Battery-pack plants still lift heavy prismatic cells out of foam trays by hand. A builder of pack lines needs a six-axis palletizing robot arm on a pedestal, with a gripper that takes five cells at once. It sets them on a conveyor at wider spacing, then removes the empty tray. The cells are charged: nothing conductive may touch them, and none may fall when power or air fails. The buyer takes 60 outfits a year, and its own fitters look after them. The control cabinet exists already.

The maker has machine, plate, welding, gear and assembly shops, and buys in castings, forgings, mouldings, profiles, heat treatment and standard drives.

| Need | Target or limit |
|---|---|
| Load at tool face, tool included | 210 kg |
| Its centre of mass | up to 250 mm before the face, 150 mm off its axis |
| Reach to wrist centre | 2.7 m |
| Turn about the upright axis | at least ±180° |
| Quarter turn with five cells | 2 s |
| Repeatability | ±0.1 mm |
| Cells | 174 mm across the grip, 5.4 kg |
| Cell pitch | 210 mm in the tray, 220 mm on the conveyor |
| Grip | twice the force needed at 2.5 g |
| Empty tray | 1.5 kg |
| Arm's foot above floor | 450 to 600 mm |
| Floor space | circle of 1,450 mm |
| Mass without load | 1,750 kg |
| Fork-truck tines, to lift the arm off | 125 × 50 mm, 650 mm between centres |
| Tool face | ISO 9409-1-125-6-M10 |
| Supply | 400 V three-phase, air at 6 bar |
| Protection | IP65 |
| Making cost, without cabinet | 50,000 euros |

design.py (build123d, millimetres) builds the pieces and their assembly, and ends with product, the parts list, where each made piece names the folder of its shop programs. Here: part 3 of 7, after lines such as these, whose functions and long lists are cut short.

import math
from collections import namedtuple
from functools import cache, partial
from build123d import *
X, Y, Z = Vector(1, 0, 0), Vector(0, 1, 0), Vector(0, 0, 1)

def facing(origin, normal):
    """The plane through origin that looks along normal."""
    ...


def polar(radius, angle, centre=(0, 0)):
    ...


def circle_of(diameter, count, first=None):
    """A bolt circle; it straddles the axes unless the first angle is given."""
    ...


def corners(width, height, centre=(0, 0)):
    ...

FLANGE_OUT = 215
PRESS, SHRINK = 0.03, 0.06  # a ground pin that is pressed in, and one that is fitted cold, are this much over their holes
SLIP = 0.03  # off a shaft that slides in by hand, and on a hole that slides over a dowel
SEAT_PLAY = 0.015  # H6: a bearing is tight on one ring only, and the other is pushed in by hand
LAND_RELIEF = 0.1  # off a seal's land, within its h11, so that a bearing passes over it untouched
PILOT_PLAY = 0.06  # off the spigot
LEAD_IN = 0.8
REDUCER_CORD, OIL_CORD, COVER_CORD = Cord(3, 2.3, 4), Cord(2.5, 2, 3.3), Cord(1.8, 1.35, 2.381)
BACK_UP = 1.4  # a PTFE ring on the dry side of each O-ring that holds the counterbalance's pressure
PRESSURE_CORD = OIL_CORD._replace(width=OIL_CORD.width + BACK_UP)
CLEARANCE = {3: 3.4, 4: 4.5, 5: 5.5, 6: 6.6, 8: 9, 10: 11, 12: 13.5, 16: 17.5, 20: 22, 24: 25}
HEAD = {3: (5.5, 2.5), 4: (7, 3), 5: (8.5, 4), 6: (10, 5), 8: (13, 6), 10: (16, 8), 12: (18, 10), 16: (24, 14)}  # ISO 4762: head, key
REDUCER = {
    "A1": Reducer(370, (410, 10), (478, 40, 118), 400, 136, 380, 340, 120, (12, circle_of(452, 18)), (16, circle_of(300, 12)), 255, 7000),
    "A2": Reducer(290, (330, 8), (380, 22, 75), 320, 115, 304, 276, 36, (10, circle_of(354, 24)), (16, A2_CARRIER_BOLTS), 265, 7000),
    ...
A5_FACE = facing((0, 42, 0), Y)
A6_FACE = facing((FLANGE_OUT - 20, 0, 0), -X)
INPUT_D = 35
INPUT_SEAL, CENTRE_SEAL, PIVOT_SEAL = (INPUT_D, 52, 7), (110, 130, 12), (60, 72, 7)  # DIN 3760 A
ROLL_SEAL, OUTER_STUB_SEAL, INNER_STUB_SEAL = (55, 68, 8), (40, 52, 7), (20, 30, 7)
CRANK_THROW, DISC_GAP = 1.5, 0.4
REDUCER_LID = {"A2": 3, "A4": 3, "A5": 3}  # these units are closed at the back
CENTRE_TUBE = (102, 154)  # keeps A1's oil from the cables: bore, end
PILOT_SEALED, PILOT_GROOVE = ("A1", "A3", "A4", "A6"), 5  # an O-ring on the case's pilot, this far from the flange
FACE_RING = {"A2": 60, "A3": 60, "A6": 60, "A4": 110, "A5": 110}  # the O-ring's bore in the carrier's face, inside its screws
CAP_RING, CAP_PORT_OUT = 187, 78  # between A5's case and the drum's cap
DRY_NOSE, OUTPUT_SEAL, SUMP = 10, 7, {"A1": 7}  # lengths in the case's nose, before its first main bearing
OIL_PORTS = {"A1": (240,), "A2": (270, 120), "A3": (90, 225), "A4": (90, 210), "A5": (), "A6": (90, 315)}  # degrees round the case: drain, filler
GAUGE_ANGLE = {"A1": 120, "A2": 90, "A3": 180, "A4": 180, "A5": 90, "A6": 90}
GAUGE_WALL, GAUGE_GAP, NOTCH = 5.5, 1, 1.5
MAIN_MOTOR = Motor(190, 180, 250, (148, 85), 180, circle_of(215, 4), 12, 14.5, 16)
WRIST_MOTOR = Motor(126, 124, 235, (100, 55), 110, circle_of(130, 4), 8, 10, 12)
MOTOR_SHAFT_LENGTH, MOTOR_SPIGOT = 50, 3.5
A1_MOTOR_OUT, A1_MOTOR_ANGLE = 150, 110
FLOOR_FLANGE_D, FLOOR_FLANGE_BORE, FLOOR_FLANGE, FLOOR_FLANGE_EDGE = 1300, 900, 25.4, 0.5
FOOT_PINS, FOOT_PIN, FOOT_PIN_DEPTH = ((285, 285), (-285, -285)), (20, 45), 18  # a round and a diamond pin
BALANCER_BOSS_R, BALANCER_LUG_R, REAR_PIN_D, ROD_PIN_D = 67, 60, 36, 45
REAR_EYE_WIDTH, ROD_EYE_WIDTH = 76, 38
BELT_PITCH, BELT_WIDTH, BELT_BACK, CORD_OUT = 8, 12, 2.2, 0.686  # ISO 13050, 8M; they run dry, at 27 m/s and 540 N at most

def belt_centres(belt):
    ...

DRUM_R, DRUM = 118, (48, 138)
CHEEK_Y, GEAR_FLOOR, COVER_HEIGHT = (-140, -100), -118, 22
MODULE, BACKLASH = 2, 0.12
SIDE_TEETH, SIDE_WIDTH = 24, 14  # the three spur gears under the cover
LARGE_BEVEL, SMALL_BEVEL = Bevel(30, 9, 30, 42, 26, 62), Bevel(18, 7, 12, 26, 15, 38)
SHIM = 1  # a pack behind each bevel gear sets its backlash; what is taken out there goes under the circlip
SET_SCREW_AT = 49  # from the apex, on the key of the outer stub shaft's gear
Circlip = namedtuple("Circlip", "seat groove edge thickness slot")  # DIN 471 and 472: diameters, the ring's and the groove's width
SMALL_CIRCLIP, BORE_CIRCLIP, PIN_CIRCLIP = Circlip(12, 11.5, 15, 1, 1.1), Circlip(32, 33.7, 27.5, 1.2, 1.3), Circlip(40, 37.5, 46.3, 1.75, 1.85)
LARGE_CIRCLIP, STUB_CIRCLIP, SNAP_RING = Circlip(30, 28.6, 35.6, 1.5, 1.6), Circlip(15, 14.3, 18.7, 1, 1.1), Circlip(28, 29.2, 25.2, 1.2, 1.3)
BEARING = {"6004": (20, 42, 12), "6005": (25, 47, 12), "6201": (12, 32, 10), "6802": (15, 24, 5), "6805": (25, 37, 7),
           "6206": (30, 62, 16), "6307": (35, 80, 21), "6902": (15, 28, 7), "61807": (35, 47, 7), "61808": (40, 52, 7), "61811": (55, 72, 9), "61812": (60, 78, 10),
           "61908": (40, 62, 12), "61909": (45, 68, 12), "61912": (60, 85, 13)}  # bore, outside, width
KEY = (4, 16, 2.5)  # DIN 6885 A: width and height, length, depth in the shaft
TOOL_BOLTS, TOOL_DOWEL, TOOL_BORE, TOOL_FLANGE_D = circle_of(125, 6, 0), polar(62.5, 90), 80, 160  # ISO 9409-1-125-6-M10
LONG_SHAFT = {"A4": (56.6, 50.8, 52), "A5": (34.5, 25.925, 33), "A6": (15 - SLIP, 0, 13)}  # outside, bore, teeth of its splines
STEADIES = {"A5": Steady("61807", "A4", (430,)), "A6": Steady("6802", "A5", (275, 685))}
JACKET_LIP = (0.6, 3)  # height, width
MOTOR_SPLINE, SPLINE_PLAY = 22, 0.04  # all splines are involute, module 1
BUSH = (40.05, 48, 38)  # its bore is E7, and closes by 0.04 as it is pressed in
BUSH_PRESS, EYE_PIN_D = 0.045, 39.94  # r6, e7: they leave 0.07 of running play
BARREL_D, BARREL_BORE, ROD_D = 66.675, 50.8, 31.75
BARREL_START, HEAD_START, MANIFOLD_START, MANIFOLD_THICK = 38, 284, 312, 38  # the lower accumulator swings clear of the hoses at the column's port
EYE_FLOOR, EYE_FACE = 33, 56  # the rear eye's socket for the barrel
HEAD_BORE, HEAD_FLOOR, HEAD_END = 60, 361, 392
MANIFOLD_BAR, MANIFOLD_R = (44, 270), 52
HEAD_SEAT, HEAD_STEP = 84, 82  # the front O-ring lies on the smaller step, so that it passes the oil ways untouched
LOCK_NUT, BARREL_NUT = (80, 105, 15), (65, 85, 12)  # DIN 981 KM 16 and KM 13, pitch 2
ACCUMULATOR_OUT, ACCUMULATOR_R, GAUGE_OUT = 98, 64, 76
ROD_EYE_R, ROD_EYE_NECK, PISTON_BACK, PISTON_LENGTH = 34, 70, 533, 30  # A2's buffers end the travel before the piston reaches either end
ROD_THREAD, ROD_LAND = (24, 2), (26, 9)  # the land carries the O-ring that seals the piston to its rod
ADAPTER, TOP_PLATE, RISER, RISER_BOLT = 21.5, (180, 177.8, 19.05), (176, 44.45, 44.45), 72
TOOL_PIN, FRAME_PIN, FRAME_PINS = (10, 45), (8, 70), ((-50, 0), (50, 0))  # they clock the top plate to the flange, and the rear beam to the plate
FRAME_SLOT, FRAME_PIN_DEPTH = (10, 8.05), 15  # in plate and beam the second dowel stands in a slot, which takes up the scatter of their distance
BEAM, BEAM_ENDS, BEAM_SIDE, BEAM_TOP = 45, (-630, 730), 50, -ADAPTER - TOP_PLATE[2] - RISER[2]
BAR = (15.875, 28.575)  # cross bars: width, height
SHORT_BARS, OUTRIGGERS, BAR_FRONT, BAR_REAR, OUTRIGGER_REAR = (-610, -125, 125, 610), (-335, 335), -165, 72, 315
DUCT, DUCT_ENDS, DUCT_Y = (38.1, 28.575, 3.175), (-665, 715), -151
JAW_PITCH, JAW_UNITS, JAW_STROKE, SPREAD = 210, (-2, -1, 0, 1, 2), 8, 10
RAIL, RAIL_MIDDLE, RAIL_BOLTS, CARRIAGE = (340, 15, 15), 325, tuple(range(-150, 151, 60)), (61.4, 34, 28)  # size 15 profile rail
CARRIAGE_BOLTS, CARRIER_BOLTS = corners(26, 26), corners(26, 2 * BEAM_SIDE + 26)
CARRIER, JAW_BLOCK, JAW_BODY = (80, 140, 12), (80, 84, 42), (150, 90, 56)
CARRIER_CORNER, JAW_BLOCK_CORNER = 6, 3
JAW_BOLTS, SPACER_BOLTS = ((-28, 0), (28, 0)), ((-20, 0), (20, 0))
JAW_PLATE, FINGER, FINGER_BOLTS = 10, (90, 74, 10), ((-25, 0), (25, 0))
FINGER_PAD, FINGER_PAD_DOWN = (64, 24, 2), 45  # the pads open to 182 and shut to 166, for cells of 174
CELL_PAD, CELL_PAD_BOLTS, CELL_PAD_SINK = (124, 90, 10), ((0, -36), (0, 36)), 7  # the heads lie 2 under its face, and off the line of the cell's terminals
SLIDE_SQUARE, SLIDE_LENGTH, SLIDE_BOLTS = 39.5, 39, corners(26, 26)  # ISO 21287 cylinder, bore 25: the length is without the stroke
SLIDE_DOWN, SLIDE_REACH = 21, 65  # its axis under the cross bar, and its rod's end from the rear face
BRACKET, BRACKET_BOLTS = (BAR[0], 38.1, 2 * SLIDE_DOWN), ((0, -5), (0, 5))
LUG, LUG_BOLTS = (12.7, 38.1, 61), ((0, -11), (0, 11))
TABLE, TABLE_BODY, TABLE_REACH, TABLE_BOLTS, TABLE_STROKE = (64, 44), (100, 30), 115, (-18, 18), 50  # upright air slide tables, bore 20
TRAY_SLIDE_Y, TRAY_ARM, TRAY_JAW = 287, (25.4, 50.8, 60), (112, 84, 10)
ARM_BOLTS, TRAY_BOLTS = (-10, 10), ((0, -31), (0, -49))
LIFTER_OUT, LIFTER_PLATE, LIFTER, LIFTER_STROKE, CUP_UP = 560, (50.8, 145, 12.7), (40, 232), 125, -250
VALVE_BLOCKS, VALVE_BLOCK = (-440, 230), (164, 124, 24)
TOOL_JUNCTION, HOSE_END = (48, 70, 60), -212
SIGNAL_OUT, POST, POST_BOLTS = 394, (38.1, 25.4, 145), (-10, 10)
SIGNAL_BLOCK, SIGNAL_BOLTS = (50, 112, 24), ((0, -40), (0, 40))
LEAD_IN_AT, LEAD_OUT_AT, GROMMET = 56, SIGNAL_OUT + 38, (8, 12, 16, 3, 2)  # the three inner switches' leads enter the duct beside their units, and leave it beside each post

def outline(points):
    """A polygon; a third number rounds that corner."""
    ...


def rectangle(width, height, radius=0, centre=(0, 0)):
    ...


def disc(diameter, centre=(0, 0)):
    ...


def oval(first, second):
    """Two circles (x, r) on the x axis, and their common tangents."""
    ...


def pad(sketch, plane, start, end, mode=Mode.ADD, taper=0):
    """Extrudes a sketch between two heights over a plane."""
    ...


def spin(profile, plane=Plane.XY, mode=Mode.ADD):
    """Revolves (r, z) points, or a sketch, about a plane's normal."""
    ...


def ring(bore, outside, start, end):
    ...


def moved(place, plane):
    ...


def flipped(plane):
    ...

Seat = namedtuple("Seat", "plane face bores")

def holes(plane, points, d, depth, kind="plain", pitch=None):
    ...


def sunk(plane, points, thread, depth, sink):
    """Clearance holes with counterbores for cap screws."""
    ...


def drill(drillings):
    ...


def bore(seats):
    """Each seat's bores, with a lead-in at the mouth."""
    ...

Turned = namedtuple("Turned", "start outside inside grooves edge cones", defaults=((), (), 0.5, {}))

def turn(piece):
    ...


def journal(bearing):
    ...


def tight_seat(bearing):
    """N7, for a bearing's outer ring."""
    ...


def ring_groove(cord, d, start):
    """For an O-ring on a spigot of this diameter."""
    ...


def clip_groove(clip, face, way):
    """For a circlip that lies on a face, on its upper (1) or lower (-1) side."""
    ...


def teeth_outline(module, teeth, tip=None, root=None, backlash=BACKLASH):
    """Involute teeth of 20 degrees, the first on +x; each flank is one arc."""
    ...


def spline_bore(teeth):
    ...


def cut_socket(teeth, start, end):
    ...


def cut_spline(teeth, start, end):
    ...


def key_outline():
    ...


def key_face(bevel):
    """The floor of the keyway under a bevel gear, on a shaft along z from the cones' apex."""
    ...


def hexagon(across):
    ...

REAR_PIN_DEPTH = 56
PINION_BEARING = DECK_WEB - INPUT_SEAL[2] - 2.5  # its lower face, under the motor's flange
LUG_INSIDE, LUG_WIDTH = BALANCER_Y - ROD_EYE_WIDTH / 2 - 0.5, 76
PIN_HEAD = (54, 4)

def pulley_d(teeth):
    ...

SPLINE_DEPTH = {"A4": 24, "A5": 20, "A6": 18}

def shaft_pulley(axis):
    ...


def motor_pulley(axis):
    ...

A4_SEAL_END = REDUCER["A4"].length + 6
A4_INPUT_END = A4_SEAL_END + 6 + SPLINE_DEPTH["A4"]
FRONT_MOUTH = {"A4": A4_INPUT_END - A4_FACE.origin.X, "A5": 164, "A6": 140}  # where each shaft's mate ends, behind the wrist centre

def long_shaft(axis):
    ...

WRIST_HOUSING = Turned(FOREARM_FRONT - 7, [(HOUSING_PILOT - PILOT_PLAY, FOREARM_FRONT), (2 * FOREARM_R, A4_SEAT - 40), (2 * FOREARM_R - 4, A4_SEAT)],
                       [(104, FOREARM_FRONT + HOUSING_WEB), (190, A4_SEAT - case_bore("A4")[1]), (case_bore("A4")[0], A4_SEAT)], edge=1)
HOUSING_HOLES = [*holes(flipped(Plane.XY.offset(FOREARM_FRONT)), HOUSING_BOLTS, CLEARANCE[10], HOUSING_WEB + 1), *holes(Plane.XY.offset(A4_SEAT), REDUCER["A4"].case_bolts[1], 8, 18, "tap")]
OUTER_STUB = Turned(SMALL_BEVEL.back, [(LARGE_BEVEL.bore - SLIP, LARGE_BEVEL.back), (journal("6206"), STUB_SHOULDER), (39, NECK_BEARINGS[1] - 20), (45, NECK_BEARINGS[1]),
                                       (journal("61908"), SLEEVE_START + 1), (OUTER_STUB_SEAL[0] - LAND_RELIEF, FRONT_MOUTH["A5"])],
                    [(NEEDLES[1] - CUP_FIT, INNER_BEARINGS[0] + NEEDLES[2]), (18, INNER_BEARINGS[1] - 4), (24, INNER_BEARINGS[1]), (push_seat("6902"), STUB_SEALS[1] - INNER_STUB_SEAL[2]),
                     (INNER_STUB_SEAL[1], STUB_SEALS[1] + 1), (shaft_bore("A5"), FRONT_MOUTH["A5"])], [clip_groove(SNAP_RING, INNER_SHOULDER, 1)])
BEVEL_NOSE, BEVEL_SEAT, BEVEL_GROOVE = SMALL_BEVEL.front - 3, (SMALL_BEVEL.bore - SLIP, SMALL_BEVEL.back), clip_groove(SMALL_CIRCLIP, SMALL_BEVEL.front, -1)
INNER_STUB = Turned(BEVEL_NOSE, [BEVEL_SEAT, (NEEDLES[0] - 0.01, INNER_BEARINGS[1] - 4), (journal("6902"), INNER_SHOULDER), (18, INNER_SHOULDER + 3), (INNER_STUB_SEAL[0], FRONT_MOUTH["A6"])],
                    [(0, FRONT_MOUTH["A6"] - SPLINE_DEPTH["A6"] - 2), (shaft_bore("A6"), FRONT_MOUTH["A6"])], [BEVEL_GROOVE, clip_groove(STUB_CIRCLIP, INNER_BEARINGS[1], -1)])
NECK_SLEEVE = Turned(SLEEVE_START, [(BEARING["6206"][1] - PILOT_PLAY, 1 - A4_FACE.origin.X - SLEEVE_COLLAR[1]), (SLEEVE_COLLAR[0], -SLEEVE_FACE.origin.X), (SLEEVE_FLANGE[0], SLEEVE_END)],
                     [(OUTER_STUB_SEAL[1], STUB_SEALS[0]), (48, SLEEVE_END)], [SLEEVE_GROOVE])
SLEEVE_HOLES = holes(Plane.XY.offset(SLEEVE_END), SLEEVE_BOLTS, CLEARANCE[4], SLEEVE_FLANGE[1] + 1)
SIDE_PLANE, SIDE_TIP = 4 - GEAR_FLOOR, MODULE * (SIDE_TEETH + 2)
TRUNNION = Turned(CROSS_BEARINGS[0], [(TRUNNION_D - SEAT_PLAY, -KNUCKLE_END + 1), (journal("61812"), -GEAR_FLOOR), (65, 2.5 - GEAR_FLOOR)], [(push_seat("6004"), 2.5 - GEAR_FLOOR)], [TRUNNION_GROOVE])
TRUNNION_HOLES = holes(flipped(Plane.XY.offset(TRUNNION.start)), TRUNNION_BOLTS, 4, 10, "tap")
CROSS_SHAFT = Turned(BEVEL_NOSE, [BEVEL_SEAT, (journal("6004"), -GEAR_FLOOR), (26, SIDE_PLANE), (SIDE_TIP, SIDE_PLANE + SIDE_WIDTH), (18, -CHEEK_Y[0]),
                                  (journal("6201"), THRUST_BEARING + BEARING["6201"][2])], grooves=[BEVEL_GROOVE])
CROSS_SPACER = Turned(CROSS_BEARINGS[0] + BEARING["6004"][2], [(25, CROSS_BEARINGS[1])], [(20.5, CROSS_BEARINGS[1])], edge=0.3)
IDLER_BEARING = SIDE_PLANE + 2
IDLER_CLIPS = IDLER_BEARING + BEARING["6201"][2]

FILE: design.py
IDLER = Turned(SIDE_PLANE, [(SIDE_TIP, SIDE_PLANE + SIDE_WIDTH), (41, IDLER_CLIPS + 4)], [(28, IDLER_BEARING), (tight_seat("6201"), IDLER_CLIPS + 4)], [clip_groove(BORE_CIRCLIP, IDLER_CLIPS, 1)])
IDLER_PIN = Turned(-GEAR_FLOOR - 11, [(10 + PRESS, -GEAR_FLOOR), (16, IDLER_BEARING), (BEARING["6201"][0] - SEAT_PLAY, IDLER_CLIPS + 3)], grooves=[clip_groove(SMALL_CIRCLIP, IDLER_CLIPS, 1)])
CAP_START, CAP_SINK = A5_FACE.origin.Y + REDUCER["A5"].length, 7
DRUM_CAP = Turned(CAP_START, [(REDUCER["A5"].flange[0], DRUM[1])], [(184, CAP_START + 2), (0, DRUM[1])], edge=1)
CAP_PORTS = [Plane((side * CAP_PORT_OUT, 0, DRUM[1])) for side in (-1, 1)]  # drain and filler
CAP_HOLES = [*sunk(Plane.XY.offset(DRUM[1]), REDUCER["A5"].case_bolts[1], 6, 14, CAP_SINK), *[hole for port in CAP_PORTS for hole in holes(port, [(0, 0)], 12, 14, "tap", 1.5)]]
TOOL_FACE, FLANGE_SINK = Plane.XY.offset(FLANGE_OUT), 11
TOOL_FLANGE = Turned(A6_FACE.origin.X - 3, [(TOOL_FLANGE_D, FLANGE_OUT)], [(REDUCER["A6"].carrier, A6_FACE.origin.X), (0, FLANGE_OUT - 8), (TOOL_BORE, FLANGE_OUT)], edge=LEAD_IN)
FLANGE_HOLES = [*sunk(TOOL_FACE, REDUCER["A6"].carrier_bolts[1], 10, 21, FLANGE_SINK), *holes(TOOL_FACE, TOOL_BOLTS, 10, 23, "tap"), *holes(TOOL_FACE, [TOOL_DOWEL], 10, 10, "ream")]


def turned(piece, drillings=()):
    """A plain turned piece, with its drilled holes."""
    with BuildPart() as piece_turned:
        turn(piece)
        if drillings:
            drill(drillings)
    return piece_turned.part


def stub_socket(axis):
    return LONG_SHAFT[axis][2], FRONT_MOUTH[axis] - SPLINE_DEPTH[axis], FRONT_MOUTH[axis]


def make_outer_stub():
    with BuildPart() as stub:
        turn(OUTER_STUB)
        cut_socket(*stub_socket("A5"))
        pad(key_outline(), key_face(LARGE_BEVEL), 0, KEY[0], Mode.SUBTRACT)
    return stub.part


def make_inner_stub():
    with BuildPart() as stub:
        turn(INNER_STUB)
        cut_socket(*stub_socket("A6"))
        pad(key_outline(), key_face(SMALL_BEVEL), 0, KEY[0], Mode.SUBTRACT)
    return stub.part


def cut_side_teeth():
    pad(disc(SIDE_TIP + 4) - teeth_outline(MODULE, SIDE_TEETH, SIDE_TIP / 2 + 0.2), Plane.XY, SIDE_PLANE, SIDE_PLANE + SIDE_WIDTH, Mode.SUBTRACT)


def make_idler_gear():
    with BuildPart() as idler:
        turn(IDLER)
        cut_side_teeth()
    return idler.part


def make_cross_shaft():
    with BuildPart() as shaft:
        turn(CROSS_SHAFT)
        cut_side_teeth()
        pad(key_outline(), key_face(SMALL_BEVEL), 0, KEY[0], Mode.SUBTRACT)
    return shaft.part


# ---------------------------------------------------------------- counterbalance
# Nitrogen at 150 bar, oil filled to 167 with the rod in; its stroke of 265 raises that to 220 (250 when fast), which pulls 27 (31) kN on 1235 mm2.
# With the arm stretched out that takes 5.6 of A2's 11.8 kN m, and the drive is left with 6.2 at most over the whole range.
# The oil goes from the rod's side round the barrel's nose, and by two holes and a groove in the head to the manifold. The rear eye vents the other side.
# A bursting disc in the manifold's lower end opens by 330 bar, the accumulators' rating; barrel, head and manifold are made for that.
# The barrel is screwed into the rear eye and locked by a nut, so no heat comes near its ground bore.
BURST_BAR = 330
PORT, MANIFOLD_END = MANIFOLD_START + MANIFOLD_THICK / 2, MANIFOLD_START + MANIFOLD_THICK
BARREL_THREAD = (64, 2, HEAD_START + 4, HEAD_START + 22)
EYE_THREAD = (BARREL_NUT[0], 2, BARREL_START, EYE_FACE + BARREL_NUT[2] + 2)
BARREL_GROOVE = ring_groove(PRESSURE_CORD, HEAD_BORE, PORT - 19)
BARREL = Turned(BARREL_START, [(EYE_THREAD[0], EYE_THREAD[3] + 4), (BARREL_D, HEAD_START), (BARREL_THREAD[0], BARREL_THREAD[3]), (HEAD_BORE - PILOT_PLAY, PORT - 11), (HEAD_BORE - 2.5, HEAD_FLOOR - 4)],
                [(BARREL_BORE, HEAD_FLOOR - 4)], [BARREL_GROOVE], 0.4)
GUIDE_GROOVE, ROD_GROOVE, WIPER_GROOVE = ((ROD_D + more, HEAD_FLOOR + start, HEAD_FLOOR + end, ROD_D) for more, start, end in ((3.175, 3, 12.7), (6.35, 16, 21.5), (6.35, 25, 28.5)))
GUIDE_RING = Circlip(ROD_D, GUIDE_GROOVE[0], ROD_D + 0.08, 9.5, 9.7)
SEAT_GROOVES = [ring_groove(PRESSURE_CORD, HEAD_SEAT, PORT - 14), ring_groove(PRESSURE_CORD, HEAD_STEP, PORT + 8)]
NUT_THREAD = (LOCK_NUT[0], 2, MANIFOLD_END - 1, MANIFOLD_END + LOCK_NUT[2] + 2)
CYLINDER_HEAD = Turned(HEAD_START, [(92, MANIFOLD_START), (HEAD_SEAT - PILOT_PLAY, PORT), (HEAD_STEP - PILOT_PLAY, MANIFOLD_END - 4), (LOCK_NUT[0], NUT_THREAD[3]), (76, HEAD_FLOOR + 8), (56, HEAD_END)],
                       [(BARREL_THREAD[0] + 0.4, BARREL_THREAD[2]), (BARREL_THREAD[0], BARREL_THREAD[3] + 3), (HEAD_BORE, HEAD_FLOOR), (ROD_D + 0.3, HEAD_END)],
                       [*SEAT_GROOVES, (HEAD_SEAT - 8, PORT - 6, PORT + 6, HEAD_SEAT), GUIDE_GROOVE, ROD_GROOVE, WIPER_GROOVE])
HEAD_HOLES = [hole for side in (1, -1) for hole in holes(facing((0, side * (HEAD_SEAT / 2 - 4), PORT), Y * side), [(0, 0)], 8, 10)]
PISTON_FRONT = PISTON_LENGTH - PISTON_BACK
PISTON_GROOVE = (BARREL_BORE - 6.35, 9 - PISTON_BACK, 15 - PISTON_BACK, BARREL_BORE)
LAND_START = PISTON_FRONT - ROD_LAND[1]
LAND_GROOVE = ring_groove(PRESSURE_CORD, ROD_LAND[0], LAND_START + 2.5)
PRESSURE_GROOVES = {"Barrel": (BARREL_GROOVE, -1), "Manifold": (SEAT_GROOVES[0], -1), "Step": (SEAT_GROOVES[1], 1), "Piston": (LAND_GROOVE, -1)}  # and their dry sides
PISTON = Turned(-PISTON_BACK, [(BARREL_BORE - 0.1, PISTON_FRONT)], [(ROD_THREAD[0], LAND_START - 2), (ROD_LAND[0], PISTON_FRONT)], [PISTON_GROOVE])
PISTON_ROD = Turned(-PISTON_BACK, [(ROD_THREAD[0], LAND_START), (ROD_LAND[0] - SLIP, PISTON_FRONT), (ROD_D, -ROD_EYE_NECK), (ROD_THREAD[0], 28 - ROD_EYE_NECK)], grooves=[LAND_GROOVE])
REAR_PIN_END = Plane.XY.offset(REAR_EYE_WIDTH + 1)
REAR_PIN = Turned(2 - REAR_PIN_DEPTH, [(REAR_PIN_D + SHRINK, 0), (EYE_PIN_D, REAR_PIN_END.origin.Z)], edge=1)
REAR_PIN_HOLES = holes(REAR_PIN_END, [(0, 0)], 10, 17, "tap")
PIN_RETAINER = Turned(0, [(62, 6)], [(CLEARANCE[10], 6)], edge=1)
CIRCLIP_AT = -LUG_WIDTH - ROD_EYE_WIDTH - 1
ROD_PIN = Turned(CIRCLIP_AT - 5.5, [(EYE_PIN_D, -LUG_WIDTH), (ROD_PIN_D - SLIP, -PIN_HEAD[1]), (PIN_HEAD[0], 0)], grooves=[clip_groove(PIN_CIRCLIP, CIRCLIP_AT, -1)], edge=1)
VENT_FACE = Plane((EYE_FLOOR - 1, -21, REAR_EYE_WIDTH / 2))
REAR_EYE_HOLES = [*holes(VENT_FACE, [(0, 0)], 6.8, 22), *holes(VENT_FACE, [(0, 0)], 8, 8, "tap")]
EYE_RELIEF = (EYE_THREAD[0] + 0.4, EYE_FLOOR, EYE_FLOOR + 4)
REAR_EYE_SEAT, ROD_EYE_SEAT = (Seat(Plane.XY.offset(width / 2), 0, [(BUSH[1], width)]) for width in (REAR_EYE_WIDTH, ROD_EYE_WIDTH))
NECK_END = facing((-ROD_EYE_NECK, 0, 0), -X)
ROD_EYE_HOLES = [*holes(NECK_END, [(0, 0)], ROD_THREAD[0] + 0.5, 4), *holes(NECK_END, [(0, 0)], ROD_THREAD[0], 31, "tap", ROD_THREAD[1])]
MANIFOLD_SEATS = [Seat(flipped(Plane.XY.offset(start)), 0, [(d, end - start)]) for d, start, end in ((HEAD_SEAT, MANIFOLD_START, PORT + 6), (HEAD_STEP, PORT + 6, MANIFOLD_END))]
MANIFOLD_ENDS = [facing((0, side * MANIFOLD_BAR[1] / 2, PORT), Y * side) for side in (1, -1)]
ACCUMULATOR_PORTS = [flipped(Plane((0, side * ACCUMULATOR_OUT, MANIFOLD_START))) for side in (1, -1)]
GAUGE_PORT, FILLING_PORT = (facing((-MANIFOLD_BAR[0] / 2, side * GAUGE_OUT, PORT), -X) for side in (1, -1))
MANIFOLD_HOLES = [
    *[hole for end in MANIFOLD_ENDS for hole in holes(end, [(0, 0)], 12, 12, "tap", 1.5) + holes(end, [(0, 0)], 10, (MANIFOLD_BAR[1] - HEAD_SEAT) / 2 + 2)],
    *[hole for port in ACCUMULATOR_PORTS for hole in holes(port, [(0, 0)], 18, 13, "tap", 1.5)],
    *[hole for port in (GAUGE_PORT, FILLING_PORT) for hole in holes(port, [(0, 0)], 12, 14, "tap", 1.5)]]


def rear_eye_outline():
    return (disc(2 * BALANCER_BOSS_R) - rectangle(100, 200, 0, (EYE_FACE + 50, 0))).face()


def rod_eye_outline():
    with BuildSketch() as eye:
        Circle(ROD_EYE_R)
        Rectangle(ROD_EYE_NECK, 40, align=(Align.MAX, Align.CENTER))
        fillet(eye.vertices().group_by(Axis.X)[1], 14)
    return eye.sketch.face()


def manifold_outline():
    with BuildSketch() as manifold:
        Circle(MANIFOLD_R)
        RectangleRounded(*MANIFOLD_BAR, 4)
        fillet([v for v in manifold.vertices() if 1 < abs(v.Y) < MANIFOLD_R], 12)
    return manifold.sketch.face()


def make_rear_eye():
    with BuildPart() as eye:
        pad(rear_eye_outline(), Plane.XY, -REAR_EYE_WIDTH / 2, REAR_EYE_WIDTH / 2)
        bore([REAR_EYE_SEAT])
        for d, start, end in ((EYE_THREAD[0], EYE_FLOOR, EYE_FACE), EYE_RELIEF):
            pad(disc(d), Plane.YZ, start, end, Mode.SUBTRACT)
        drill(REAR_EYE_HOLES)
    return eye.part


def make_rod_eye():
    with BuildPart() as eye:
        pad(rod_eye_outline(), Plane.XY, -ROD_EYE_WIDTH / 2, ROD_EYE_WIDTH / 2)
        bore([ROD_EYE_SEAT])
        drill(ROD_EYE_HOLES)
    return eye.part


def make_manifold():
    with BuildPart() as manifold:
        pad(manifold_outline(), Plane.XY, MANIFOLD_START, MANIFOLD_END)
        bore(MANIFOLD_SEATS)
        drill(MANIFOLD_HOLES)
    return manifold.part


# ---------------------------------------------------------------- gripper; most pieces hang from z = 0
TOP, BEAM_YS = Plane.XY, (-BEAM_SIDE, BEAM_SIDE)


def underside(height):
    return flipped(Plane.XY.offset(-height))


def row(xs):
    return [(x, 0) for x in xs]


def drilled_block(size, drillings, radius=0):
    """A plain block or bar, with its drilled holes."""
    with BuildPart() as block:
        pad(rectangle(*size[:2], radius), TOP, -size[2], 0)
        drill(drillings)
    return block.part


GRIPPER_ADAPTER = Turned(-ADAPTER - 4, [(TOOL_BORE - PILOT_PLAY, -ADAPTER), (TOOL_FLANGE_D - 4, 0), (TOOL_BORE - PILOT_PLAY, 6)], [(40, 6)], edge=LEAD_IN)
PIN_IN_GRIPPER = [(TOOL_DOWEL[0], -TOOL_DOWEL[1])]
ADAPTER_HOLES = holes(TOP, [*TOOL_BOLTS, *PIN_IN_GRIPPER], CLEARANCE[10], ADAPTER + 1)
RISER_BOLTS = corners(2 * RISER_BOLT, 2 * BEAM_SIDE)
TOP_PLATE_SEAT = Seat(TOP, 0, [(TOOL_BORE, TOP_PLATE[2])])
TOP_PLATE_HOLES = [*sunk(underside(TOP_PLATE[2]), TOOL_BOLTS, 10, TOP_PLATE[2] + 1, FLANGE_SINK), *holes(underside(TOP_PLATE[2]), RISER_BOLTS, 8, TOP_PLATE[2] + 3, "tap"),
                   *holes(TOP, PIN_IN_GRIPPER, TOOL_PIN[0] + SLIP, TOP_PLATE[2] + 1, "ream"), *holes(Plane((0, BEAM_SIDE, 0)), FRAME_PINS[:1], FRAME_PIN[0] + SLIP, TOP_PLATE[2] + 1, "ream")]
RISER_FACE = moved(Pos(0, BEAM_SIDE, 0), underside(TOP_PLATE[2]))
RISER_HOLES = [*holes(TOP, row((-RISER_BOLT, RISER_BOLT)), CLEARANCE[8], RISER[2] + 1), *holes(TOP, FRAME_PINS, FRAME_PIN[0], RISER[2] + 1, "ream")]
VALVE_BOLTS = corners(VALVE_BLOCK[0] - 16, 2 * BEAM_SIDE)
BEAM_HOLES = [
    *holes(TOP, row([*SHORT_BARS, *OUTRIGGERS, -LIFTER_OUT, LIFTER_OUT, HOSE_END, *[x + u for x in VALVE_BLOCKS for u, _ in VALVE_BOLTS[:2]]]), 6, 15, "tap"),
    *holes(TOP, row((-RISER_BOLT, RISER_BOLT)), CLEARANCE[8], BEAM + 1),
    *holes(TOP, FRAME_PINS[:1], FRAME_PIN[0] + SLIP, FRAME_PIN_DEPTH, "ream"),
    *holes(underside(BEAM), row(side * RAIL_MIDDLE + u for side in (-1, 1) for u in RAIL_BOLTS), 4, 12, "tap"),
    *holes(underside(BEAM), SPACER_BOLTS, 6, 15, "tap")]
BEAM_FLANK = ((22.5, -22.5), (22.5, -5), (18.5, -5), (18.5, -12), (14, -12), (8, -6), (8, 6), (14, 12), (18.5, 12), (18.5, 5), (22.5, 5), (22.5, 22.5))  # a T-slot in each side
BEAM_SECTION = [(side * y, side * z) for side in (1, -1) for y, z in BEAM_FLANK]


def frame_slot(inset=0):
    with BuildSketch() as slot:
        with Locations(FRAME_PINS[1]):
            SlotOverall(*[size - 2 * inset for size in FRAME_SLOT])
    return slot.sketch.face()


def make_top_plate():
    with BuildPart() as plate:
        pad(rectangle(*TOP_PLATE[:2]), TOP, -TOP_PLATE[2], 0)
        bore([TOP_PLATE_SEAT])
        drill(TOP_PLATE_HOLES)
        pad(frame_slot(), RISER_FACE, -FRAME_PIN_DEPTH, 0, Mode.SUBTRACT)
    return plate.part


def make_beam():
    with BuildPart() as beam:
        pad(outline(BEAM_SECTION), facing((0, 0, -BEAM / 2), X), *BEAM_ENDS)
        drill(BEAM_HOLES)
        pad(frame_slot(), TOP, -FRAME_PIN_DEPTH, 0, Mode.SUBTRACT)
    return beam.part


DUCT_BOLTS = row([*SHORT_BARS, *OUTRIGGERS, *[side * SIGNAL_OUT + u for side in (-1, 1) for u in POST_BOLTS]])  # put in from inside, through holes in the floor
DUCT_PORTS = [*[facing((n * JAW_PITCH + LEAD_IN_AT, DUCT[0] / 2, -DUCT[1] / 2), Y) for n in JAW_UNITS[1:-1]], *[Plane((side * LEAD_OUT_AT, 0, 0)) for side in (-1, 1)]]
DUCT_HOLES = [*holes(TOP, DUCT_BOLTS, CLEARANCE[6], DUCT[2] + 1), *holes(underside(DUCT[1]), DUCT_BOLTS, 11, DUCT[2] + 1),
              *[hole for port in DUCT_PORTS for hole in holes(port, [(0, 0)], GROMMET[1], DUCT[2] + 1)]]


def make_duct():
    width, height, wall = DUCT
    middle = facing((0, 0, -height / 2), X)
    with BuildPart() as duct:
        pad(rectangle(width, height), middle, *DUCT_ENDS)
        pad(rectangle(width - 2 * wall, height - 2 * wall), middle, *DUCT_ENDS, Mode.SUBTRACT)
        drill(DUCT_HOLES)
    return duct.part


ACROSS_BEAMS = tuple((0, y) for y in BEAM_YS)
CROSS_BAR_HOLES = [*holes(TOP, ACROSS_BEAMS, CLEARANCE[6], BAR[1] + 1), *holes(underside(BAR[1]), [(0, -DUCT_Y)], 6, 16, "tap"), *holes(TOP, BRACKET_BOLTS, CLEARANCE[5], BAR[1] + 1)]
TABLE_SCREWS = [(0, TRAY_SLIDE_Y + y) for y in TABLE_BOLTS]
OUTRIGGER_HOLES = [*CROSS_BAR_HOLES, *holes(TOP, TABLE_SCREWS, CLEARANCE[6], BAR[1] + 1)]
BRACKET_BACK = facing((-BRACKET[0] / 2, 0, -SLIDE_DOWN), -X)
BRACKET_HOLES = [*holes(TOP, BRACKET_BOLTS, 5, 14, "tap"), *holes(BRACKET_BACK, SLIDE_BOLTS, CLEARANCE[5], BRACKET[0] + 1)]


def cross_bar(rear, drillings):
    with BuildPart() as bar:
        pad(rectangle(BAR[0], rear - BAR_FRONT, 0, (0, (rear + BAR_FRONT) / 2)), TOP, -BAR[1], 0)
        drill(drillings)
    return bar.part


LUG_X, CARRIER_SINK = SHORT_BARS[2] + BRACKET[0] / 2 + SLIDE_REACH + LUG[0] / 2 - JAW_PITCH, 4.4
CARRIER_HOLES = [
    *[hole for y in BEAM_YS for hole in holes(Plane((0, y, 0)), SPACER_BOLTS, CLEARANCE[6], CARRIER[2] + 1)], *sunk(underside(CARRIER[2]), CARRIER_BOLTS, 4, CARRIER[2] + 1, CARRIER_SINK),
    *holes(TOP, JAW_BOLTS, CLEARANCE[6], CARRIER[2] + 1), *holes(Plane((LUG_X, 0, 0)), LUG_BOLTS, 5, CARRIER[2] + 1, "tap")]
SPACER = (60, 38, CARRIAGE[2])
SPACER_HOLES = holes(TOP, SPACER_BOLTS, CLEARANCE[6], CARRIAGE[2] + 1)
BLOCK_FRONT = facing((0, -JAW_BLOCK[1] / 2, -JAW_BLOCK[2] / 2), -Y)
JAW_BLOCK_HOLES = [*holes(TOP, JAW_BOLTS, CLEARANCE[6], JAW_BLOCK[2] + 1), *holes(BLOCK_FRONT, [(0, 0)], 25, 12)]
ROD_DOWN = SLIDE_DOWN + LUG[2] - BEAM - CARRIAGE[2]
LUG_HOLES = [*[hole for end in (TOP, underside(LUG[2])) for hole in holes(end, LUG_BOLTS, CLEARANCE[5], LUG[2] / 2 + 1)],
             *holes(facing((LUG[0] / 2, 0, -ROD_DOWN), X), [(0, 0)], 7, LUG[0] + 1)]  # wide, so that the rod finds its own line
TRAY_ARM_FACE, ARM_SCREWS = facing((0, -TRAY_ARM[1] / 2, 0), -Y), [(0, y) for y in ARM_BOLTS]
TRAY_ARM_HOLES = [*[hole for end in (TOP, underside(TRAY_ARM[2])) for hole in holes(end, ARM_SCREWS, CLEARANCE[6], TRAY_ARM[2] / 2 + 1)], *holes(TRAY_ARM_FACE, TRAY_BOLTS, 5, 8.3, "tap")]
LIFTER_THREAD = (22, 1.5)
LIFTER_PLATE_HOLES = [*holes(TOP, [(0, y) for y in BEAM_YS], CLEARANCE[6], LIFTER_PLATE[2] + 1), *holes(TOP, [(0, 0)], LIFTER_THREAD[0], LIFTER_PLATE[2] + 3, "tap", LIFTER_THREAD[1])]
POST_FACE = facing((0, -POST[1] / 2, -50), -Y)
POST_HOLES = [*holes(underside(POST[2]), row(POST_BOLTS), 6, 16, "tap"), *holes(POST_FACE, SIGNAL_BOLTS, 5, 14, "tap")]
FINGER_SINK = 5
FINGER_HOLES = sunk(TOP, FINGER_BOLTS, 5, FINGER[2] + 1, FINGER_SINK)
CELL_PAD_HOLES = sunk(underside(CELL_PAD[2]), CELL_PAD_BOLTS, 5, CELL_PAD[2] + 1, CELL_PAD_SINK)
TRAY_JAW_HOLES = sunk(TOP, TRAY_BOLTS, 5, TRAY_JAW[2] + 1, FINGER_SINK)


def pad_outline(size, top):
    """A gripping plate, with its lower corners cut off."""
    half, low = size[0] / 2, top - size[1]
    return outline([(half, top, 3), (-half, top, 3), (-half, low + 14, 3), (14 - half, low, 3), (half - 14, low, 3), (half, low + 14, 3)])


def finger_outline():
    return pad_outline(FINGER, 14)


def tray_jaw_outline():
    return pad_outline(TRAY_JAW, TRAY_BOLTS[0][1] + 14)


def make_finger():
    with BuildPart() as finger:
        pad(finger_outline(), TOP, -FINGER[2], 0)
        drill(FINGER_HOLES)
    return finger.part


def make_finger_pad():
    with BuildPart() as rubber:
        pad(rectangle(*FINGER_PAD[:2], 3), TOP, 0, FINGER_PAD[2])
    return rubber.part


def make_tray_jaw():
    with BuildPart() as jaw:
        pad(tray_jaw_outline(), TOP, -TRAY_JAW[2], 0)
        drill(TRAY_JAW_HOLES)
    return jaw.part


# ---------------------------------------------------------------- pieces that are one turned profile, gear or block from the sizes above
def make_wrist_housing():
    return turned(WRIST_HOUSING, HOUSING_HOLES)


def make_drum_cap():
    return turned(DRUM_CAP, CAP_HOLES)


def make_tool_flange():
    return turned(TOOL_FLANGE, FLANGE_HOLES)


def make_a4_motor_pulley():
    return motor_pulley("A4")


def make_a4_shaft_pulley():
    return shaft_pulley("A4")


def make_a4_drive_shaft():
    return long_shaft("A4")


def make_a5_motor_pulley():
    return motor_pulley("A5")


def make_a5_shaft_pulley():
    return shaft_pulley("A5")


def make_a5_drive_shaft():
    return long_shaft("A5")


def make_a6_motor_pulley():
    return motor_pulley("A6")


def make_a6_shaft_pulley():
    return shaft_pulley("A6")


def make_a6_drive_shaft():
    return long_shaft("A6")


def make_neck_sleeve():
    return turned(NECK_SLEEVE, SLEEVE_HOLES)


def make_trunnion():
    return turned(TRUNNION, TRUNNION_HOLES)


def make_cross_spacer():
    return turned(CROSS_SPACER)


def make_idler_pin():
    return turned(IDLER_PIN)


def make_barrel():
    return turned(BARREL)


def make_cylinder_head():
    return turned(CYLINDER_HEAD, HEAD_HOLES)


def make_piston():
    return turned(PISTON)


def make_piston_rod():
    return turned(PISTON_ROD)


def make_rear_pin():
    return turned(REAR_PIN, REAR_PIN_HOLES)


def make_rod_pin():
    return turned(ROD_PIN)


def make_pin_retainer():
    return turned(PIN_RETAINER)


def make_gripper_adapter():
    return turned(GRIPPER_ADAPTER, ADAPTER_HOLES)


def make_riser():
    return drilled_block(RISER, RISER_HOLES)


def make_cross_bar():
    return cross_bar(BAR_REAR, CROSS_BAR_HOLES)


def make_outrigger():
    return cross_bar(OUTRIGGER_REAR, OUTRIGGER_HOLES)


def make_centre_spacer():
    return drilled_block(SPACER, SPACER_HOLES)


def make_carrier_plate():
    return drilled_block(CARRIER, CARRIER_HOLES, CARRIER_CORNER)


def make_pitch_lug():
    return drilled_block(LUG, LUG_HOLES)


def make_jaw_block():
    return drilled_block(JAW_BLOCK, JAW_BLOCK_HOLES, JAW_BLOCK_CORNER)


def make_cell_pad():
    return drilled_block(CELL_PAD, CELL_PAD_HOLES, JAW_BLOCK_CORNER)


def make_cylinder_bracket():
    return drilled_block(BRACKET, BRACKET_HOLES)


def make_tray_arm():
    return drilled_block(TRAY_ARM, TRAY_ARM_HOLES)


def make_lifter_plate():
    return drilled_block(LIFTER_PLATE, LIFTER_PLATE_HOLES)


def make_signal_post():
    return drilled_block(POST, POST_HOLES)


# ---------------------------------------------------------------- bought: cycloidal reducers. Lobes and teeth aren't drawn, and discs and cranks stand still
def main_bearing_width(axis):
    return (REDUCER[axis].ring - REDUCER[axis].hub) / 2


def output_seal_at(axis):
    return REDUCER[axis].nose[1] + DRY_NOSE


def main_bearing_at(axis):
    return output_seal_at(axis) + OUTPUT_SEAL + SUMP.get(axis, 0)


def reducer_inside(axis):
    """The discs' room (from, to), the carrier's end, the cranks' circle, and their diameter."""
    unit, beside = REDUCER[axis], main_bearing_width(axis) + 1
    end = unit.length - (24 if axis == "A1" else 1 + REDUCER_LID.get(axis, 0))
    return (main_bearing_at(axis) + beside, end - beside), end, (unit.hub + unit.bore) / 2, round((unit.hub - unit.bore) / 7)


def radial(radius, angle, z):
    return Plane((*polar(radius, angle), z), x_dir=Z, z_dir=(*polar(1, angle), 0))


def gauge_port(axis):
    return radial(REDUCER[axis].ring / 2 + GAUGE_WALL, GAUGE_ANGLE[axis], REDUCER[axis].nose[1] + DRY_NOSE / 2)

def oil_ports(axis):
    """Spot faces in the flange's rim; the upright unit drains through its nose, just over the seal."""
    d, start, end = REDUCER[axis].flange
    d, z = (REDUCER[axis].nose[0], main_bearing_at(axis) - SUMP[axis] / 2) if axis in SUMP else (d, (start + end) / 2 + 1)
    return [radial(d / 2 - 2, angle, z) for angle in OIL_PORTS[axis]]


def case_port_holes(axis):
    drillings = holes(gauge_port(axis).offset(12), [(0, 0)], 14, 12, "flat") + holes(gauge_port(axis), [(0, 0)], 8, GAUGE_WALL + 1, "tap")
    for port in oil_ports(axis):
        wall = math.hypot(port.origin.X, port.origin.Y) - REDUCER[axis].ring / 2
        drillings += holes(port.offset(3), [(0, 0)], 18, 3, "flat") + holes(port, [(0, 0)], 12, 10, "tap", 1.5) + holes(port, [(0, 0)], 6, wall + 1)
    return drillings


def carrier_threads(axis):
    thread, points = REDUCER[axis].carrier_bolts
    return holes(flipped(Plane.XY), points, thread, 1.75 * thread, "tap")


def pilot_groove(axis):
    return ring_groove(REDUCER_CORD, REDUCER[axis].pilot, REDUCER[axis].flange[2] + PILOT_GROOVE)


def face_groove(ring_bore, face):
    middle = ring_bore + REDUCER_CORD.d
    spin(ring(middle - REDUCER_CORD.width, middle + REDUCER_CORD.width, 0, -REDUCER_CORD.depth), face, Mode.SUBTRACT)


def make_reducer_case(axis):
    unit = REDUCER[axis]
    (nose, start), (flange, low, high), (thread, points) = unit.nose, unit.flange, unit.case_bolts
    nose, pilot = nose - PILOT_PLAY, unit.pilot - PILOT_PLAY
    with BuildPart() as case:
        turn(Turned(start, [(nose, low), (flange, high)] + [(pilot, unit.length)] * (unit.length > high), [(unit.ring, unit.length)], [pilot_groove(axis)] * (axis in PILOT_SEALED), 1))
        if axis in REDUCER_LID:
            pad(disc(unit.ring + 4), Plane.XY, unit.length - REDUCER_LID[axis], unit.length)
        if axis == "A4":  # its input shaft comes out through a seal of its own
            pad(disc(ROLL_SEAL[1] + 10), Plane.XY, unit.length, A4_SEAL_END)
            bore([Seat(Plane.XY.offset(A4_SEAL_END), 0, [ROLL_SEAL[1:], (unit.bore + 6, A4_SEAL_END - unit.length + REDUCER_LID[axis])])])
        if axis == "A5":  # it is filled through the drum's cap
            drill(holes(Plane.XY.offset(unit.length), row((-CAP_PORT_OUT, CAP_PORT_OUT)), 12, REDUCER_LID[axis], "flat"))
            face_groove(CAP_RING, Plane.XY.offset(unit.length))
        drill(holes(Plane.XY.offset(high), points, CLEARANCE[thread], high - low, "flat") + case_port_holes(axis))
        if axis in ("A1", "A2"):  # notches between the screws
            width, deep, z0, z1 = (36, 14, low, low + 42) if axis == "A1" else (12, 6, high - 13, high)
            with BuildSketch(Plane.XY.offset(z0)):
                with PolarLocations(flange / 2, len(points)):
                    RectangleRounded(2 * deep, width, deep / 2)
            extrude(amount=z1 - z0, mode=Mode.SUBTRACT)
    return case.part


def make_reducer_carrier(axis):
    unit, ((low, high), end, circle, crank) = REDUCER[axis], reducer_inside(axis)
    with BuildPart() as carrier:
        land, land_end = unit.ring / 2 - GAUGE_GAP, output_seal_at(axis) - 0.5
        turn(Turned(0, [(unit.carrier - PILOT_PLAY, unit.nose[1]), (2 * land, land_end), (unit.hub, low)], [(ROLL_SEAL[1], 1 + ROLL_SEAL[2])] * (axis == "A4") + [(unit.bore, low)]))
        notch = outline([(land - NOTCH, 0), (land + NOTCH, -2 * NOTCH), (land + NOTCH, 2 * NOTCH)])
        pad(Rot(0, 0, GAUGE_ANGLE[axis]) * notch, Plane.XY, unit.nose[1], land_end, Mode.SUBTRACT)
        with BuildSketch(Plane.XY.offset(low)):  # three posts join its halves
            with Locations(*circle_of(circle, 3)):
                Circle(crank)
        extrude(amount=high - low)
        spin(ring(unit.bore, unit.hub, high, end))
        if axis == "A1":
            turn(Turned(2, [(unit.bore + 2, 12), (CENTRE_SEAL[0], CENTRE_TUBE[1])], [CENTRE_TUBE], edge=1))
        else:
            face_groove(FACE_RING[axis], flipped(Plane.XY))
        drill(carrier_threads(axis) + holes(Plane.XY.offset(end), circle_of(circle, 3, 0), crank, end - low + 6, "flat"))
    return carrier.part


def make_cycloid_disc(axis):
    unit, ((low, high), _, circle, crank) = REDUCER[axis], reducer_inside(axis)
    with BuildPart() as cycloid:
        with BuildSketch():
            Circle(unit.ring / 2 - CRANK_THROW - 0.5)
            Circle(unit.bore / 2 + CRANK_THROW + 3, mode=Mode.SUBTRACT)
            with Locations(*circle_of(circle, 3)):
                Circle(crank + CRANK_THROW + 1, mode=Mode.SUBTRACT)
            with Locations(*circle_of(circle, 3, 0)):
                Circle(0.7 * crank, mode=Mode.SUBTRACT)
        extrude(amount=(high - low - DISC_GAP) / 2)
    return cycloid.part


def disc_places(axis):
    low, high = reducer_inside(axis)[0]
    return [Pos(CRANK_THROW, 0, low), Pos(-CRANK_THROW, 0, (low + high + DISC_GAP) / 2)]


def make_crankshaft(axis):
    (low, high), end, _, crank = reducer_inside(axis)
    with BuildPart() as shaft:
        pad(disc(crank), Plane.XY, low - 6, end)
        for place in disc_places(axis):
            pad(disc(1.4 * crank), Plane(place), 0, (high - low - DISC_GAP) / 2)
    return shaft.part


def make_main_bearing(axis):
    """An angular-contact ball bearing, as one ring."""
    unit, width = REDUCER[axis], main_bearing_width(axis)
    middle = (unit.ring + unit.hub) / 2
    with BuildPart() as bearing:
        spin(ring(unit.hub + 0.1, unit.ring, 0, width))
        for z in (0, width - 1):
            spin(ring(middle - 4, middle + 4, z, z + 1), mode=Mode.SUBTRACT)
    return bearing.part


def make_lip_seal(shaft, outside, width):
    with BuildPart() as seal:
        r, wall, lip = outside / 2 + 0.1, 1.8, shaft / 2 - 0.9  # rim and lip are drawn free; the oil is toward +z
        spin([(shaft / 2 + 1, 0), (r, 0), (r, width), (r - wall, width), (r - wall, wall), (shaft / 2 + 2.6, wall), (shaft / 2 + 2, width - 1), (lip, width - 1), (lip, width - 2.5)])
    return seal.part


def make_centre_gear():
    """A1's motor stands beside the hollow, and drives the cranks through this wheel."""
    end = reducer_inside("A1")[1]
    with BuildPart() as gear:
        spin(ring(REDUCER["A1"].bore, 2 * A1_MOTOR_OUT - INPUT_D - 1, end, end + 20))
    return gear.part


INPUT_SHAFT = {"A1": (63, 20), "A2": (143, 50), "A3": (300, 100)}  # its length, and that of the screw that holds it on the motor


def input_screw_seat(axis):
    return underside(MOTOR_SHAFT_LENGTH + INPUT_SHAFT[axis][1] - 15)


def make_main_input(axis):
    """The input shaft of a main reducer, from its motor's flange."""
    inside = [(15, input_screw_seat(axis).origin.Z), (CLEARANCE[8], -MOTOR_SHAFT_LENGTH), (spline_bore(MOTOR_SPLINE), -MOTOR_SPIGOT - 1)]
    outside = [(INPUT_D, -MOTOR_SPIGOT - 1)]
    if axis == "A1":
        outside = [(INPUT_D - LAND_RELIEF, -PINION_BEARING - 1), (journal("6307"), BEARING["6307"][2] - PINION_BEARING), (44, -MOTOR_SPIGOT - 1)]
    with BuildPart() as shaft:
        turn(Turned(-INPUT_SHAFT[axis][0], outside, inside))
        cut_socket(MOTOR_SPLINE, -MOTOR_SHAFT_LENGTH, 0)
    return shaft.part


def sun(axis, face):
    """The pinion of a wrist reducer's input shaft runs between the carrier's halves."""
    (low, high), d = reducer_inside(axis)[0], REDUCER[axis].bore
    spin(ring(d - 2, d + 5, low + 0.05, high - 0.05), face)


def make_a4_input():
    with BuildPart() as shaft:
        start = A4_INPUT_END - SPLINE_DEPTH["A4"]
        turn(Turned(1, [(REDUCER["A4"].bore - 0.1, start), (LONG_SHAFT["A4"][2] + 2, A4_INPUT_END)], [(38, A4_INPUT_END)]))
        sun("A4", Plane.XY)
        cut_spline(LONG_SHAFT["A4"][2], start, A4_INPUT_END)
    return shaft.part


def make_bevel_input(axis, bevel, face, end):
    """A wrist reducer's input shaft, from the apex of the bevel gear that it carries."""
    with BuildPart() as shaft:
        start, clip = (BEVEL_NOSE, SMALL_CIRCLIP) if bevel == SMALL_BEVEL else (bevel.front - 4, LARGE_CIRCLIP)
        turn(Turned(start, [(bevel.bore - SLIP, bevel.back), (REDUCER[axis].bore - 0.1, end)], grooves=[clip_groove(clip, bevel.front, -1)]))
        sun(axis, face)
        pad(key_outline(), key_face(bevel), 0, KEY[0], Mode.SUBTRACT)
    return shaft.part


HUB_SCREW = facing((0, 0, SET_SCREW_AT), X)
HUB_THREAD = holes(HUB_SCREW.offset(LARGE_BEVEL.hub / 2), [(0, 0)], 4, 5, "tap")


def make_bevel(gear):
    """A Zerol mitre gear of module 2, with its cone's apex at the origin. Its teeth are drawn straight"""
    pitch, slant = MODULE * gear.teeth / 2, math.sqrt(0.5)
    toe = 1 - gear.width * slant / pitch
    on_back = lambda h: (pitch + h * slant, pitch - h * slant)  # (r, z) at h over the pitch cone
    flank = [(on_back(h * MODULE), w * MODULE) for h, w in ((-1.25, 0.98), (0, 0.74), (1.05, 0.26))]
    star = [polar(r / z, 360 * k / gear.teeth + side * math.degrees(w / r)) for k in range(gear.teeth) for side in (-1, 1) for (r, z), w in flank[::-side]]
    heel, tip = on_back(-2.2 * MODULE), on_back(MODULE)
    with BuildPart() as bevel:
        loft([Plane.XY.offset(z) * outline([(x * z, y * z) for x, y in star]) for z in (pitch / 2, gear.back + 1)], ruled=True)
        spin([(gear.bore / 2, gear.front), (heel[0] * toe + heel[1] * toe - gear.front, gear.front), (tip[0] * toe, tip[1] * toe), tip, heel, (gear.hub / 2, heel[1]),
              (gear.hub / 2, gear.back - SHIM), (gear.bore / 2, gear.back - SHIM)], mode=Mode.INTERSECT)
        pad(rectangle(gear.bore / 2 + 1.8, KEY[0], 0, (gear.bore / 4 + 0.9, 0)), Plane.XY, 0, gear.back, Mode.SUBTRACT)
        if gear == LARGE_BEVEL:
            drill(HUB_THREAD)
    return bevel.part


# ---------------------------------------------------------------- bought: servo motors, from the flange's face
MOTOR_BEARING, AIR_GAP, WINDING_INSET = (30, 62, 16), 0.8, 4
Inside = namedtuple("Inside", "stator rotor start bearing brake resolver")  # two diameters, and where stack, rear bearing, brake and resolver start
# The main motor's 30 N m ask 13.4 kPa of its air gap, 114 across and 110 long; shut and uncooled it gives 16 for long.
# The wrist motor's air gap is 64 across and 91 long, for 9 N m.
MAIN_INSIDE, WRIST_INSIDE = Inside(168, 114, 36, 160, 178, 218), Inside(106, 64, 36, 141, 159, 201)
MOTOR_INSIDE = {MAIN_MOTOR: MAIN_INSIDE, WRIST_MOTOR: WRIST_INSIDE}
ROTOR_WINDOWS = (circle_of(70, 6), 24)  # punched in the main rotor's sheets, to keep its inertia low


def motor_plugs(motor):
    """The mouths of the power and the resolver socket."""
    return facing((-motor.body / 2 - 26, 0, motor.length - motor.cap[1] - 22), -X), facing((0, motor.cap[0] / 2 + 16, motor.length - 40), Y)


def octagon(across, cut):
    half = across / 2
    return outline([(i * x, i * y) for i in (1, -1) for x, y in ((half, cut - half), (half, half - cut), (half - cut, half), (cut - half, half))])


def make_motor_housing(motor):
    stator, _, start, bearing, brake, _ = MOTOR_INSIDE[motor]
    cap, cut = motor.length - motor.cap[1], motor.body - 2 * motor.bolts[0][0] + 0.85 * HEAD[motor.thread][0]
    with BuildPart() as housing:
        pad(disc(motor.pilot - PILOT_PLAY), Plane.XY, -MOTOR_SPIGOT, 0)
        pad(octagon(motor.square, 0.06 * motor.square), Plane.XY, 0, motor.flange)
        pad(octagon(motor.body, cut), Plane.XY, motor.flange, cap)
        pad(octagon(motor.cap[0], 0.22 * motor.cap[0]), Plane.XY, cap, motor.length)
        chamfer(housing.faces().sort_by(Axis.Z)[-1].edges(), 4)
        for z in (start, (start + bearing) / 2 - 7, bearing - 14):  # the joints of the end shields and the stator's shell
            pad(disc(2 * motor.body) - octagon(motor.body - 3, cut - 1), Plane.XY, z, z + 1.5, Mode.SUBTRACT)
        for mouth, d in zip(motor_plugs(motor), (30, 22)):
            pad(disc(d), mouth, 0, -30)
        seat = MOTOR_BEARING[1] / 2
        spin([(0, -5), (15.5, -5), (15.5, 6), (seat, 6), (seat, 24), (stator / 2, 24), (stator / 2, bearing - 2), (seat, bearing - 2), (seat, bearing + 16),
              (20, bearing + 16), (20, brake), (0.4 * motor.cap[0], brake), (0.4 * motor.cap[0], motor.length - 6), (0, motor.length - 6)], mode=Mode.SUBTRACT)
        drill(holes(Plane.XY.offset(motor.flange), motor.bolts, motor.hole, motor.flange, "flat"))
    return housing.part


ROTOR_THREAD = holes(flipped(Plane.XY.offset(-MOTOR_SHAFT_LENGTH)), [(0, 0)], 8, 19, "tap")


def make_motor_rotor(motor):
    _, d, start, bearing, _, resolver = MOTOR_INSIDE[motor]
    with BuildPart() as rotor:
        turn(Turned(-MOTOR_SPIGOT, [(30, 22), (36, start), (d, bearing - 14), (36, bearing), (30, resolver), (16, motor.length - 10)]))
        pad(teeth_outline(1, MOTOR_SPLINE, backlash=SPLINE_PLAY), Plane.XY, -MOTOR_SHAFT_LENGTH, -MOTOR_SPIGOT)
        drill(ROTOR_THREAD)
        if motor == MAIN_MOTOR:
            drill(holes(Plane.XY.offset(bearing - 14), *ROTOR_WINDOWS, bearing - 14 - start, "flat"))
    return rotor.part


def make_motor_stator(motor):
    d, rotor, start, bearing, _, _ = MOTOR_INSIDE[motor]
    with BuildPart() as stator:
        spin(ring(rotor + 2 * AIR_GAP, d, start, bearing - 14))
        spin([(*p, 4) for p in ring(rotor + 2 * WINDING_INSET, d - 2 * WINDING_INSET, start - 10, bearing - 4)])  # end windings
    return stator.part


def make_ring(inside, outside, width):
    """A bush, spacer, seal or other plain ring, standing on z = 0."""
    with BuildPart() as plain:
        spin(ring(inside, outside, 0, width))
    return plain.part


# ---------------------------------------------------------------- bought: standard parts
@cache
def make_screw(thread, length):
    head, key = HEAD[thread]
    with BuildPart() as screw:
        spin([(0, -length), (thread / 2 - 0.5, -length), (thread / 2, 0.5 - length), (thread / 2, 0), (head / 2, 0), (head / 2, 0.9 * thread), (0.44 * head, thread), (0, thread)])
        pad(hexagon(key), Plane.XY, 0.45 * thread, thread, Mode.SUBTRACT)
    return screw.part


def make_foot_bolt():
    with BuildPart() as bolt:
        pad(hexagon(36), Plane.XY, 0, 15)
        turn(Turned(-60, [(24, 1)], edge=0.6))
    return bolt.part


def make_anchor():
    """What stands above the floor of a bonded anchor: stud, washer and nut."""
    with BuildPart() as anchor:
        turn(Turned(0, [(20, FLOOR_FLANGE), (37, FLOOR_FLANGE + 3), (20, FLOOR_FLANGE + 48)]))
        pad(hexagon(30), Plane.XY, FLOOR_FLANGE + 3, FLOOR_FLANGE + 21)
    return anchor.part


def raceway(size, play=0):
    """(r, z) over the inner ring, with the balls' groove."""
    inside, outside, width = BEARING[size]
    r = inside / 2 + 0.16 * (outside - inside) + play
    return [(r, 0.3), (r, 0.3 * width), (r - 0.8, 0.4 * width), (r - 0.8, 0.6 * width), (r, 0.7 * width), (r, width - 0.3)]


def make_inner_ring(size):
    (inside, _, width), ((r, _), *groove, _) = BEARING[size], raceway(size)
    with BuildPart() as inner:
        spin([(inside / 2, 0), (r, 0), *groove, (r, width), (inside / 2, width)])
    return inner.part


def make_outer_ring(size):
    """With the balls and seals."""
    inside, outside, width = BEARING[size]
    land = outside / 2 - 0.15 * (outside - inside)
    with BuildPart() as outer:
        spin([(outside / 2, 0), (land, 0), (land, 0.3), *raceway(size, 0.03), (land, width - 0.3), (land, width), (outside / 2, width)])
    return outer.part


def make_circlip(clip):
    inside, outside = sorted((clip.groove, clip.edge))
    with BuildPart() as circlip:
        spin(ring(inside, outside, 0, clip.thickness))
        pad(rectangle(outside, clip.seat / 6, 0, (outside / 2, 0)), Plane.XY, 0, clip.thickness, Mode.SUBTRACT)
    return circlip.part


def make_wave_washer(inside, outside, height, strip):
    """Its crests stand 0.15 into what it presses."""
    swing, reach = (height - strip) / 2 + 0.15, 2 * math.ceil(outside / 4)
    wave = [(x, swing - 0.15 + swing * math.cos(4 * math.pi * x / (inside + 4))) for x in range(-reach, reach + 1, 2)]
    with BuildPart() as washer:
        with BuildSketch(Plane.XZ):
            with BuildLine():
                lower, upper = Spline(*wave), Spline(*[(x, z + strip) for x, z in wave])
                Line(lower @ 0, upper @ 0)
                Line(lower @ 1, upper @ 1)
            make_face()
        extrude(amount=outside, both=True)
        spin(ring(inside, outside, -1, height + 1), mode=Mode.INTERSECT)
    return washer.part


def make_o_ring(inside, cord):
    with BuildPart() as seal:
        Torus((inside + cord.d) / 2, cord.d / 2)
    return seal.part


def make_back_up(name):
    """It opens at a scarf cut, to go into its groove."""
    bottom, _, _, mouth = PRESSURE_GROOVES[name][0]
    with BuildPart() as back_up:
        spin(ring(bottom, mouth, 0, BACK_UP))
        pad(rectangle(10, 10), Plane((mouth / 2, 0, BACK_UP / 2), x_dir=X, z_dir=(0, 1, 2)), 0, 0.2, Mode.SUBTRACT)
    return back_up.part


def make_cord(cord, path):
    """An endless seal, as it lies in its groove before it is squeezed."""
    wire = path.outer_wire().moved(Pos(0, 0, cord.d / 2 - cord.depth))
    with BuildPart() as seal:
        sweep(Plane(wire @ 0, z_dir=wire % 0) * disc(cord.d), wire)
    return seal.part


def make_set_screw(thread, length):
    with BuildPart() as screw:
        turn(Turned(-length, [(thread, 0)], edge=0.1 * thread))
        pad(hexagon(thread / 2), Plane.XY, -0.4 * thread, 0, Mode.SUBTRACT)
    return screw.part


def make_jacket(axis):
    """It grips a steady bearing between two lips, and slides into the tube round it; drawn free."""
    steady = STEADIES[axis]
    _, outside, width = BEARING[steady.bearing]
    with BuildPart() as jacket:
        spin(ring(outside - 2 * JACKET_LIP[0], LONG_SHAFT[steady.tube][1] + 0.2, -JACKET_LIP[1], width + JACKET_LIP[1]))
        spin(ring(0, outside - 0.2, 0, width), mode=Mode.SUBTRACT)
    return jacket.part


def make_belt(belt):
    """From the shaft's pulley along x. Its teeth are left off"""
    inside, outside = (oval((0, pulley_d(belt.shaft) / 2 + out), (belt_centres(belt), pulley_d(belt.motor) / 2 + out)) for out in (0, BELT_BACK))
    with BuildPart() as band:
        pad(outside - inside, Plane.XY, 0, BELT_WIDTH)
    return band.part


def make_dowel(d, length):
    return turned(Turned(0, [(d, length)], edge=d / 10))


def make_diamond_pin():
    """Its shank is ground to r6 for the H7 hole; above the pedestal it bears on two narrow lands, along y."""
    d, length = FOOT_PIN
    with BuildPart() as pin:
        add(make_dowel(d + PRESS, length))
        spin(ring(d, 2 * d, FOOT_PIN_DEPTH, length), mode=Mode.SUBTRACT)
        pad(disc(2 * d) - outline([(0.4 * d, 0), (0, 0.7 * d), (-0.4 * d, 0), (0, -0.7 * d)]), Plane.XY, FOOT_PIN_DEPTH, length, Mode.SUBTRACT)
    return pin.part


def make_cartridge():
    """Its spring holds the pin just clear of the carrier."""
    return turned(Turned(-GAUGE_WALL - GAUGE_GAP / 2, [(2, -4.5), (8, 0), (12, 5), (10, 10)]))
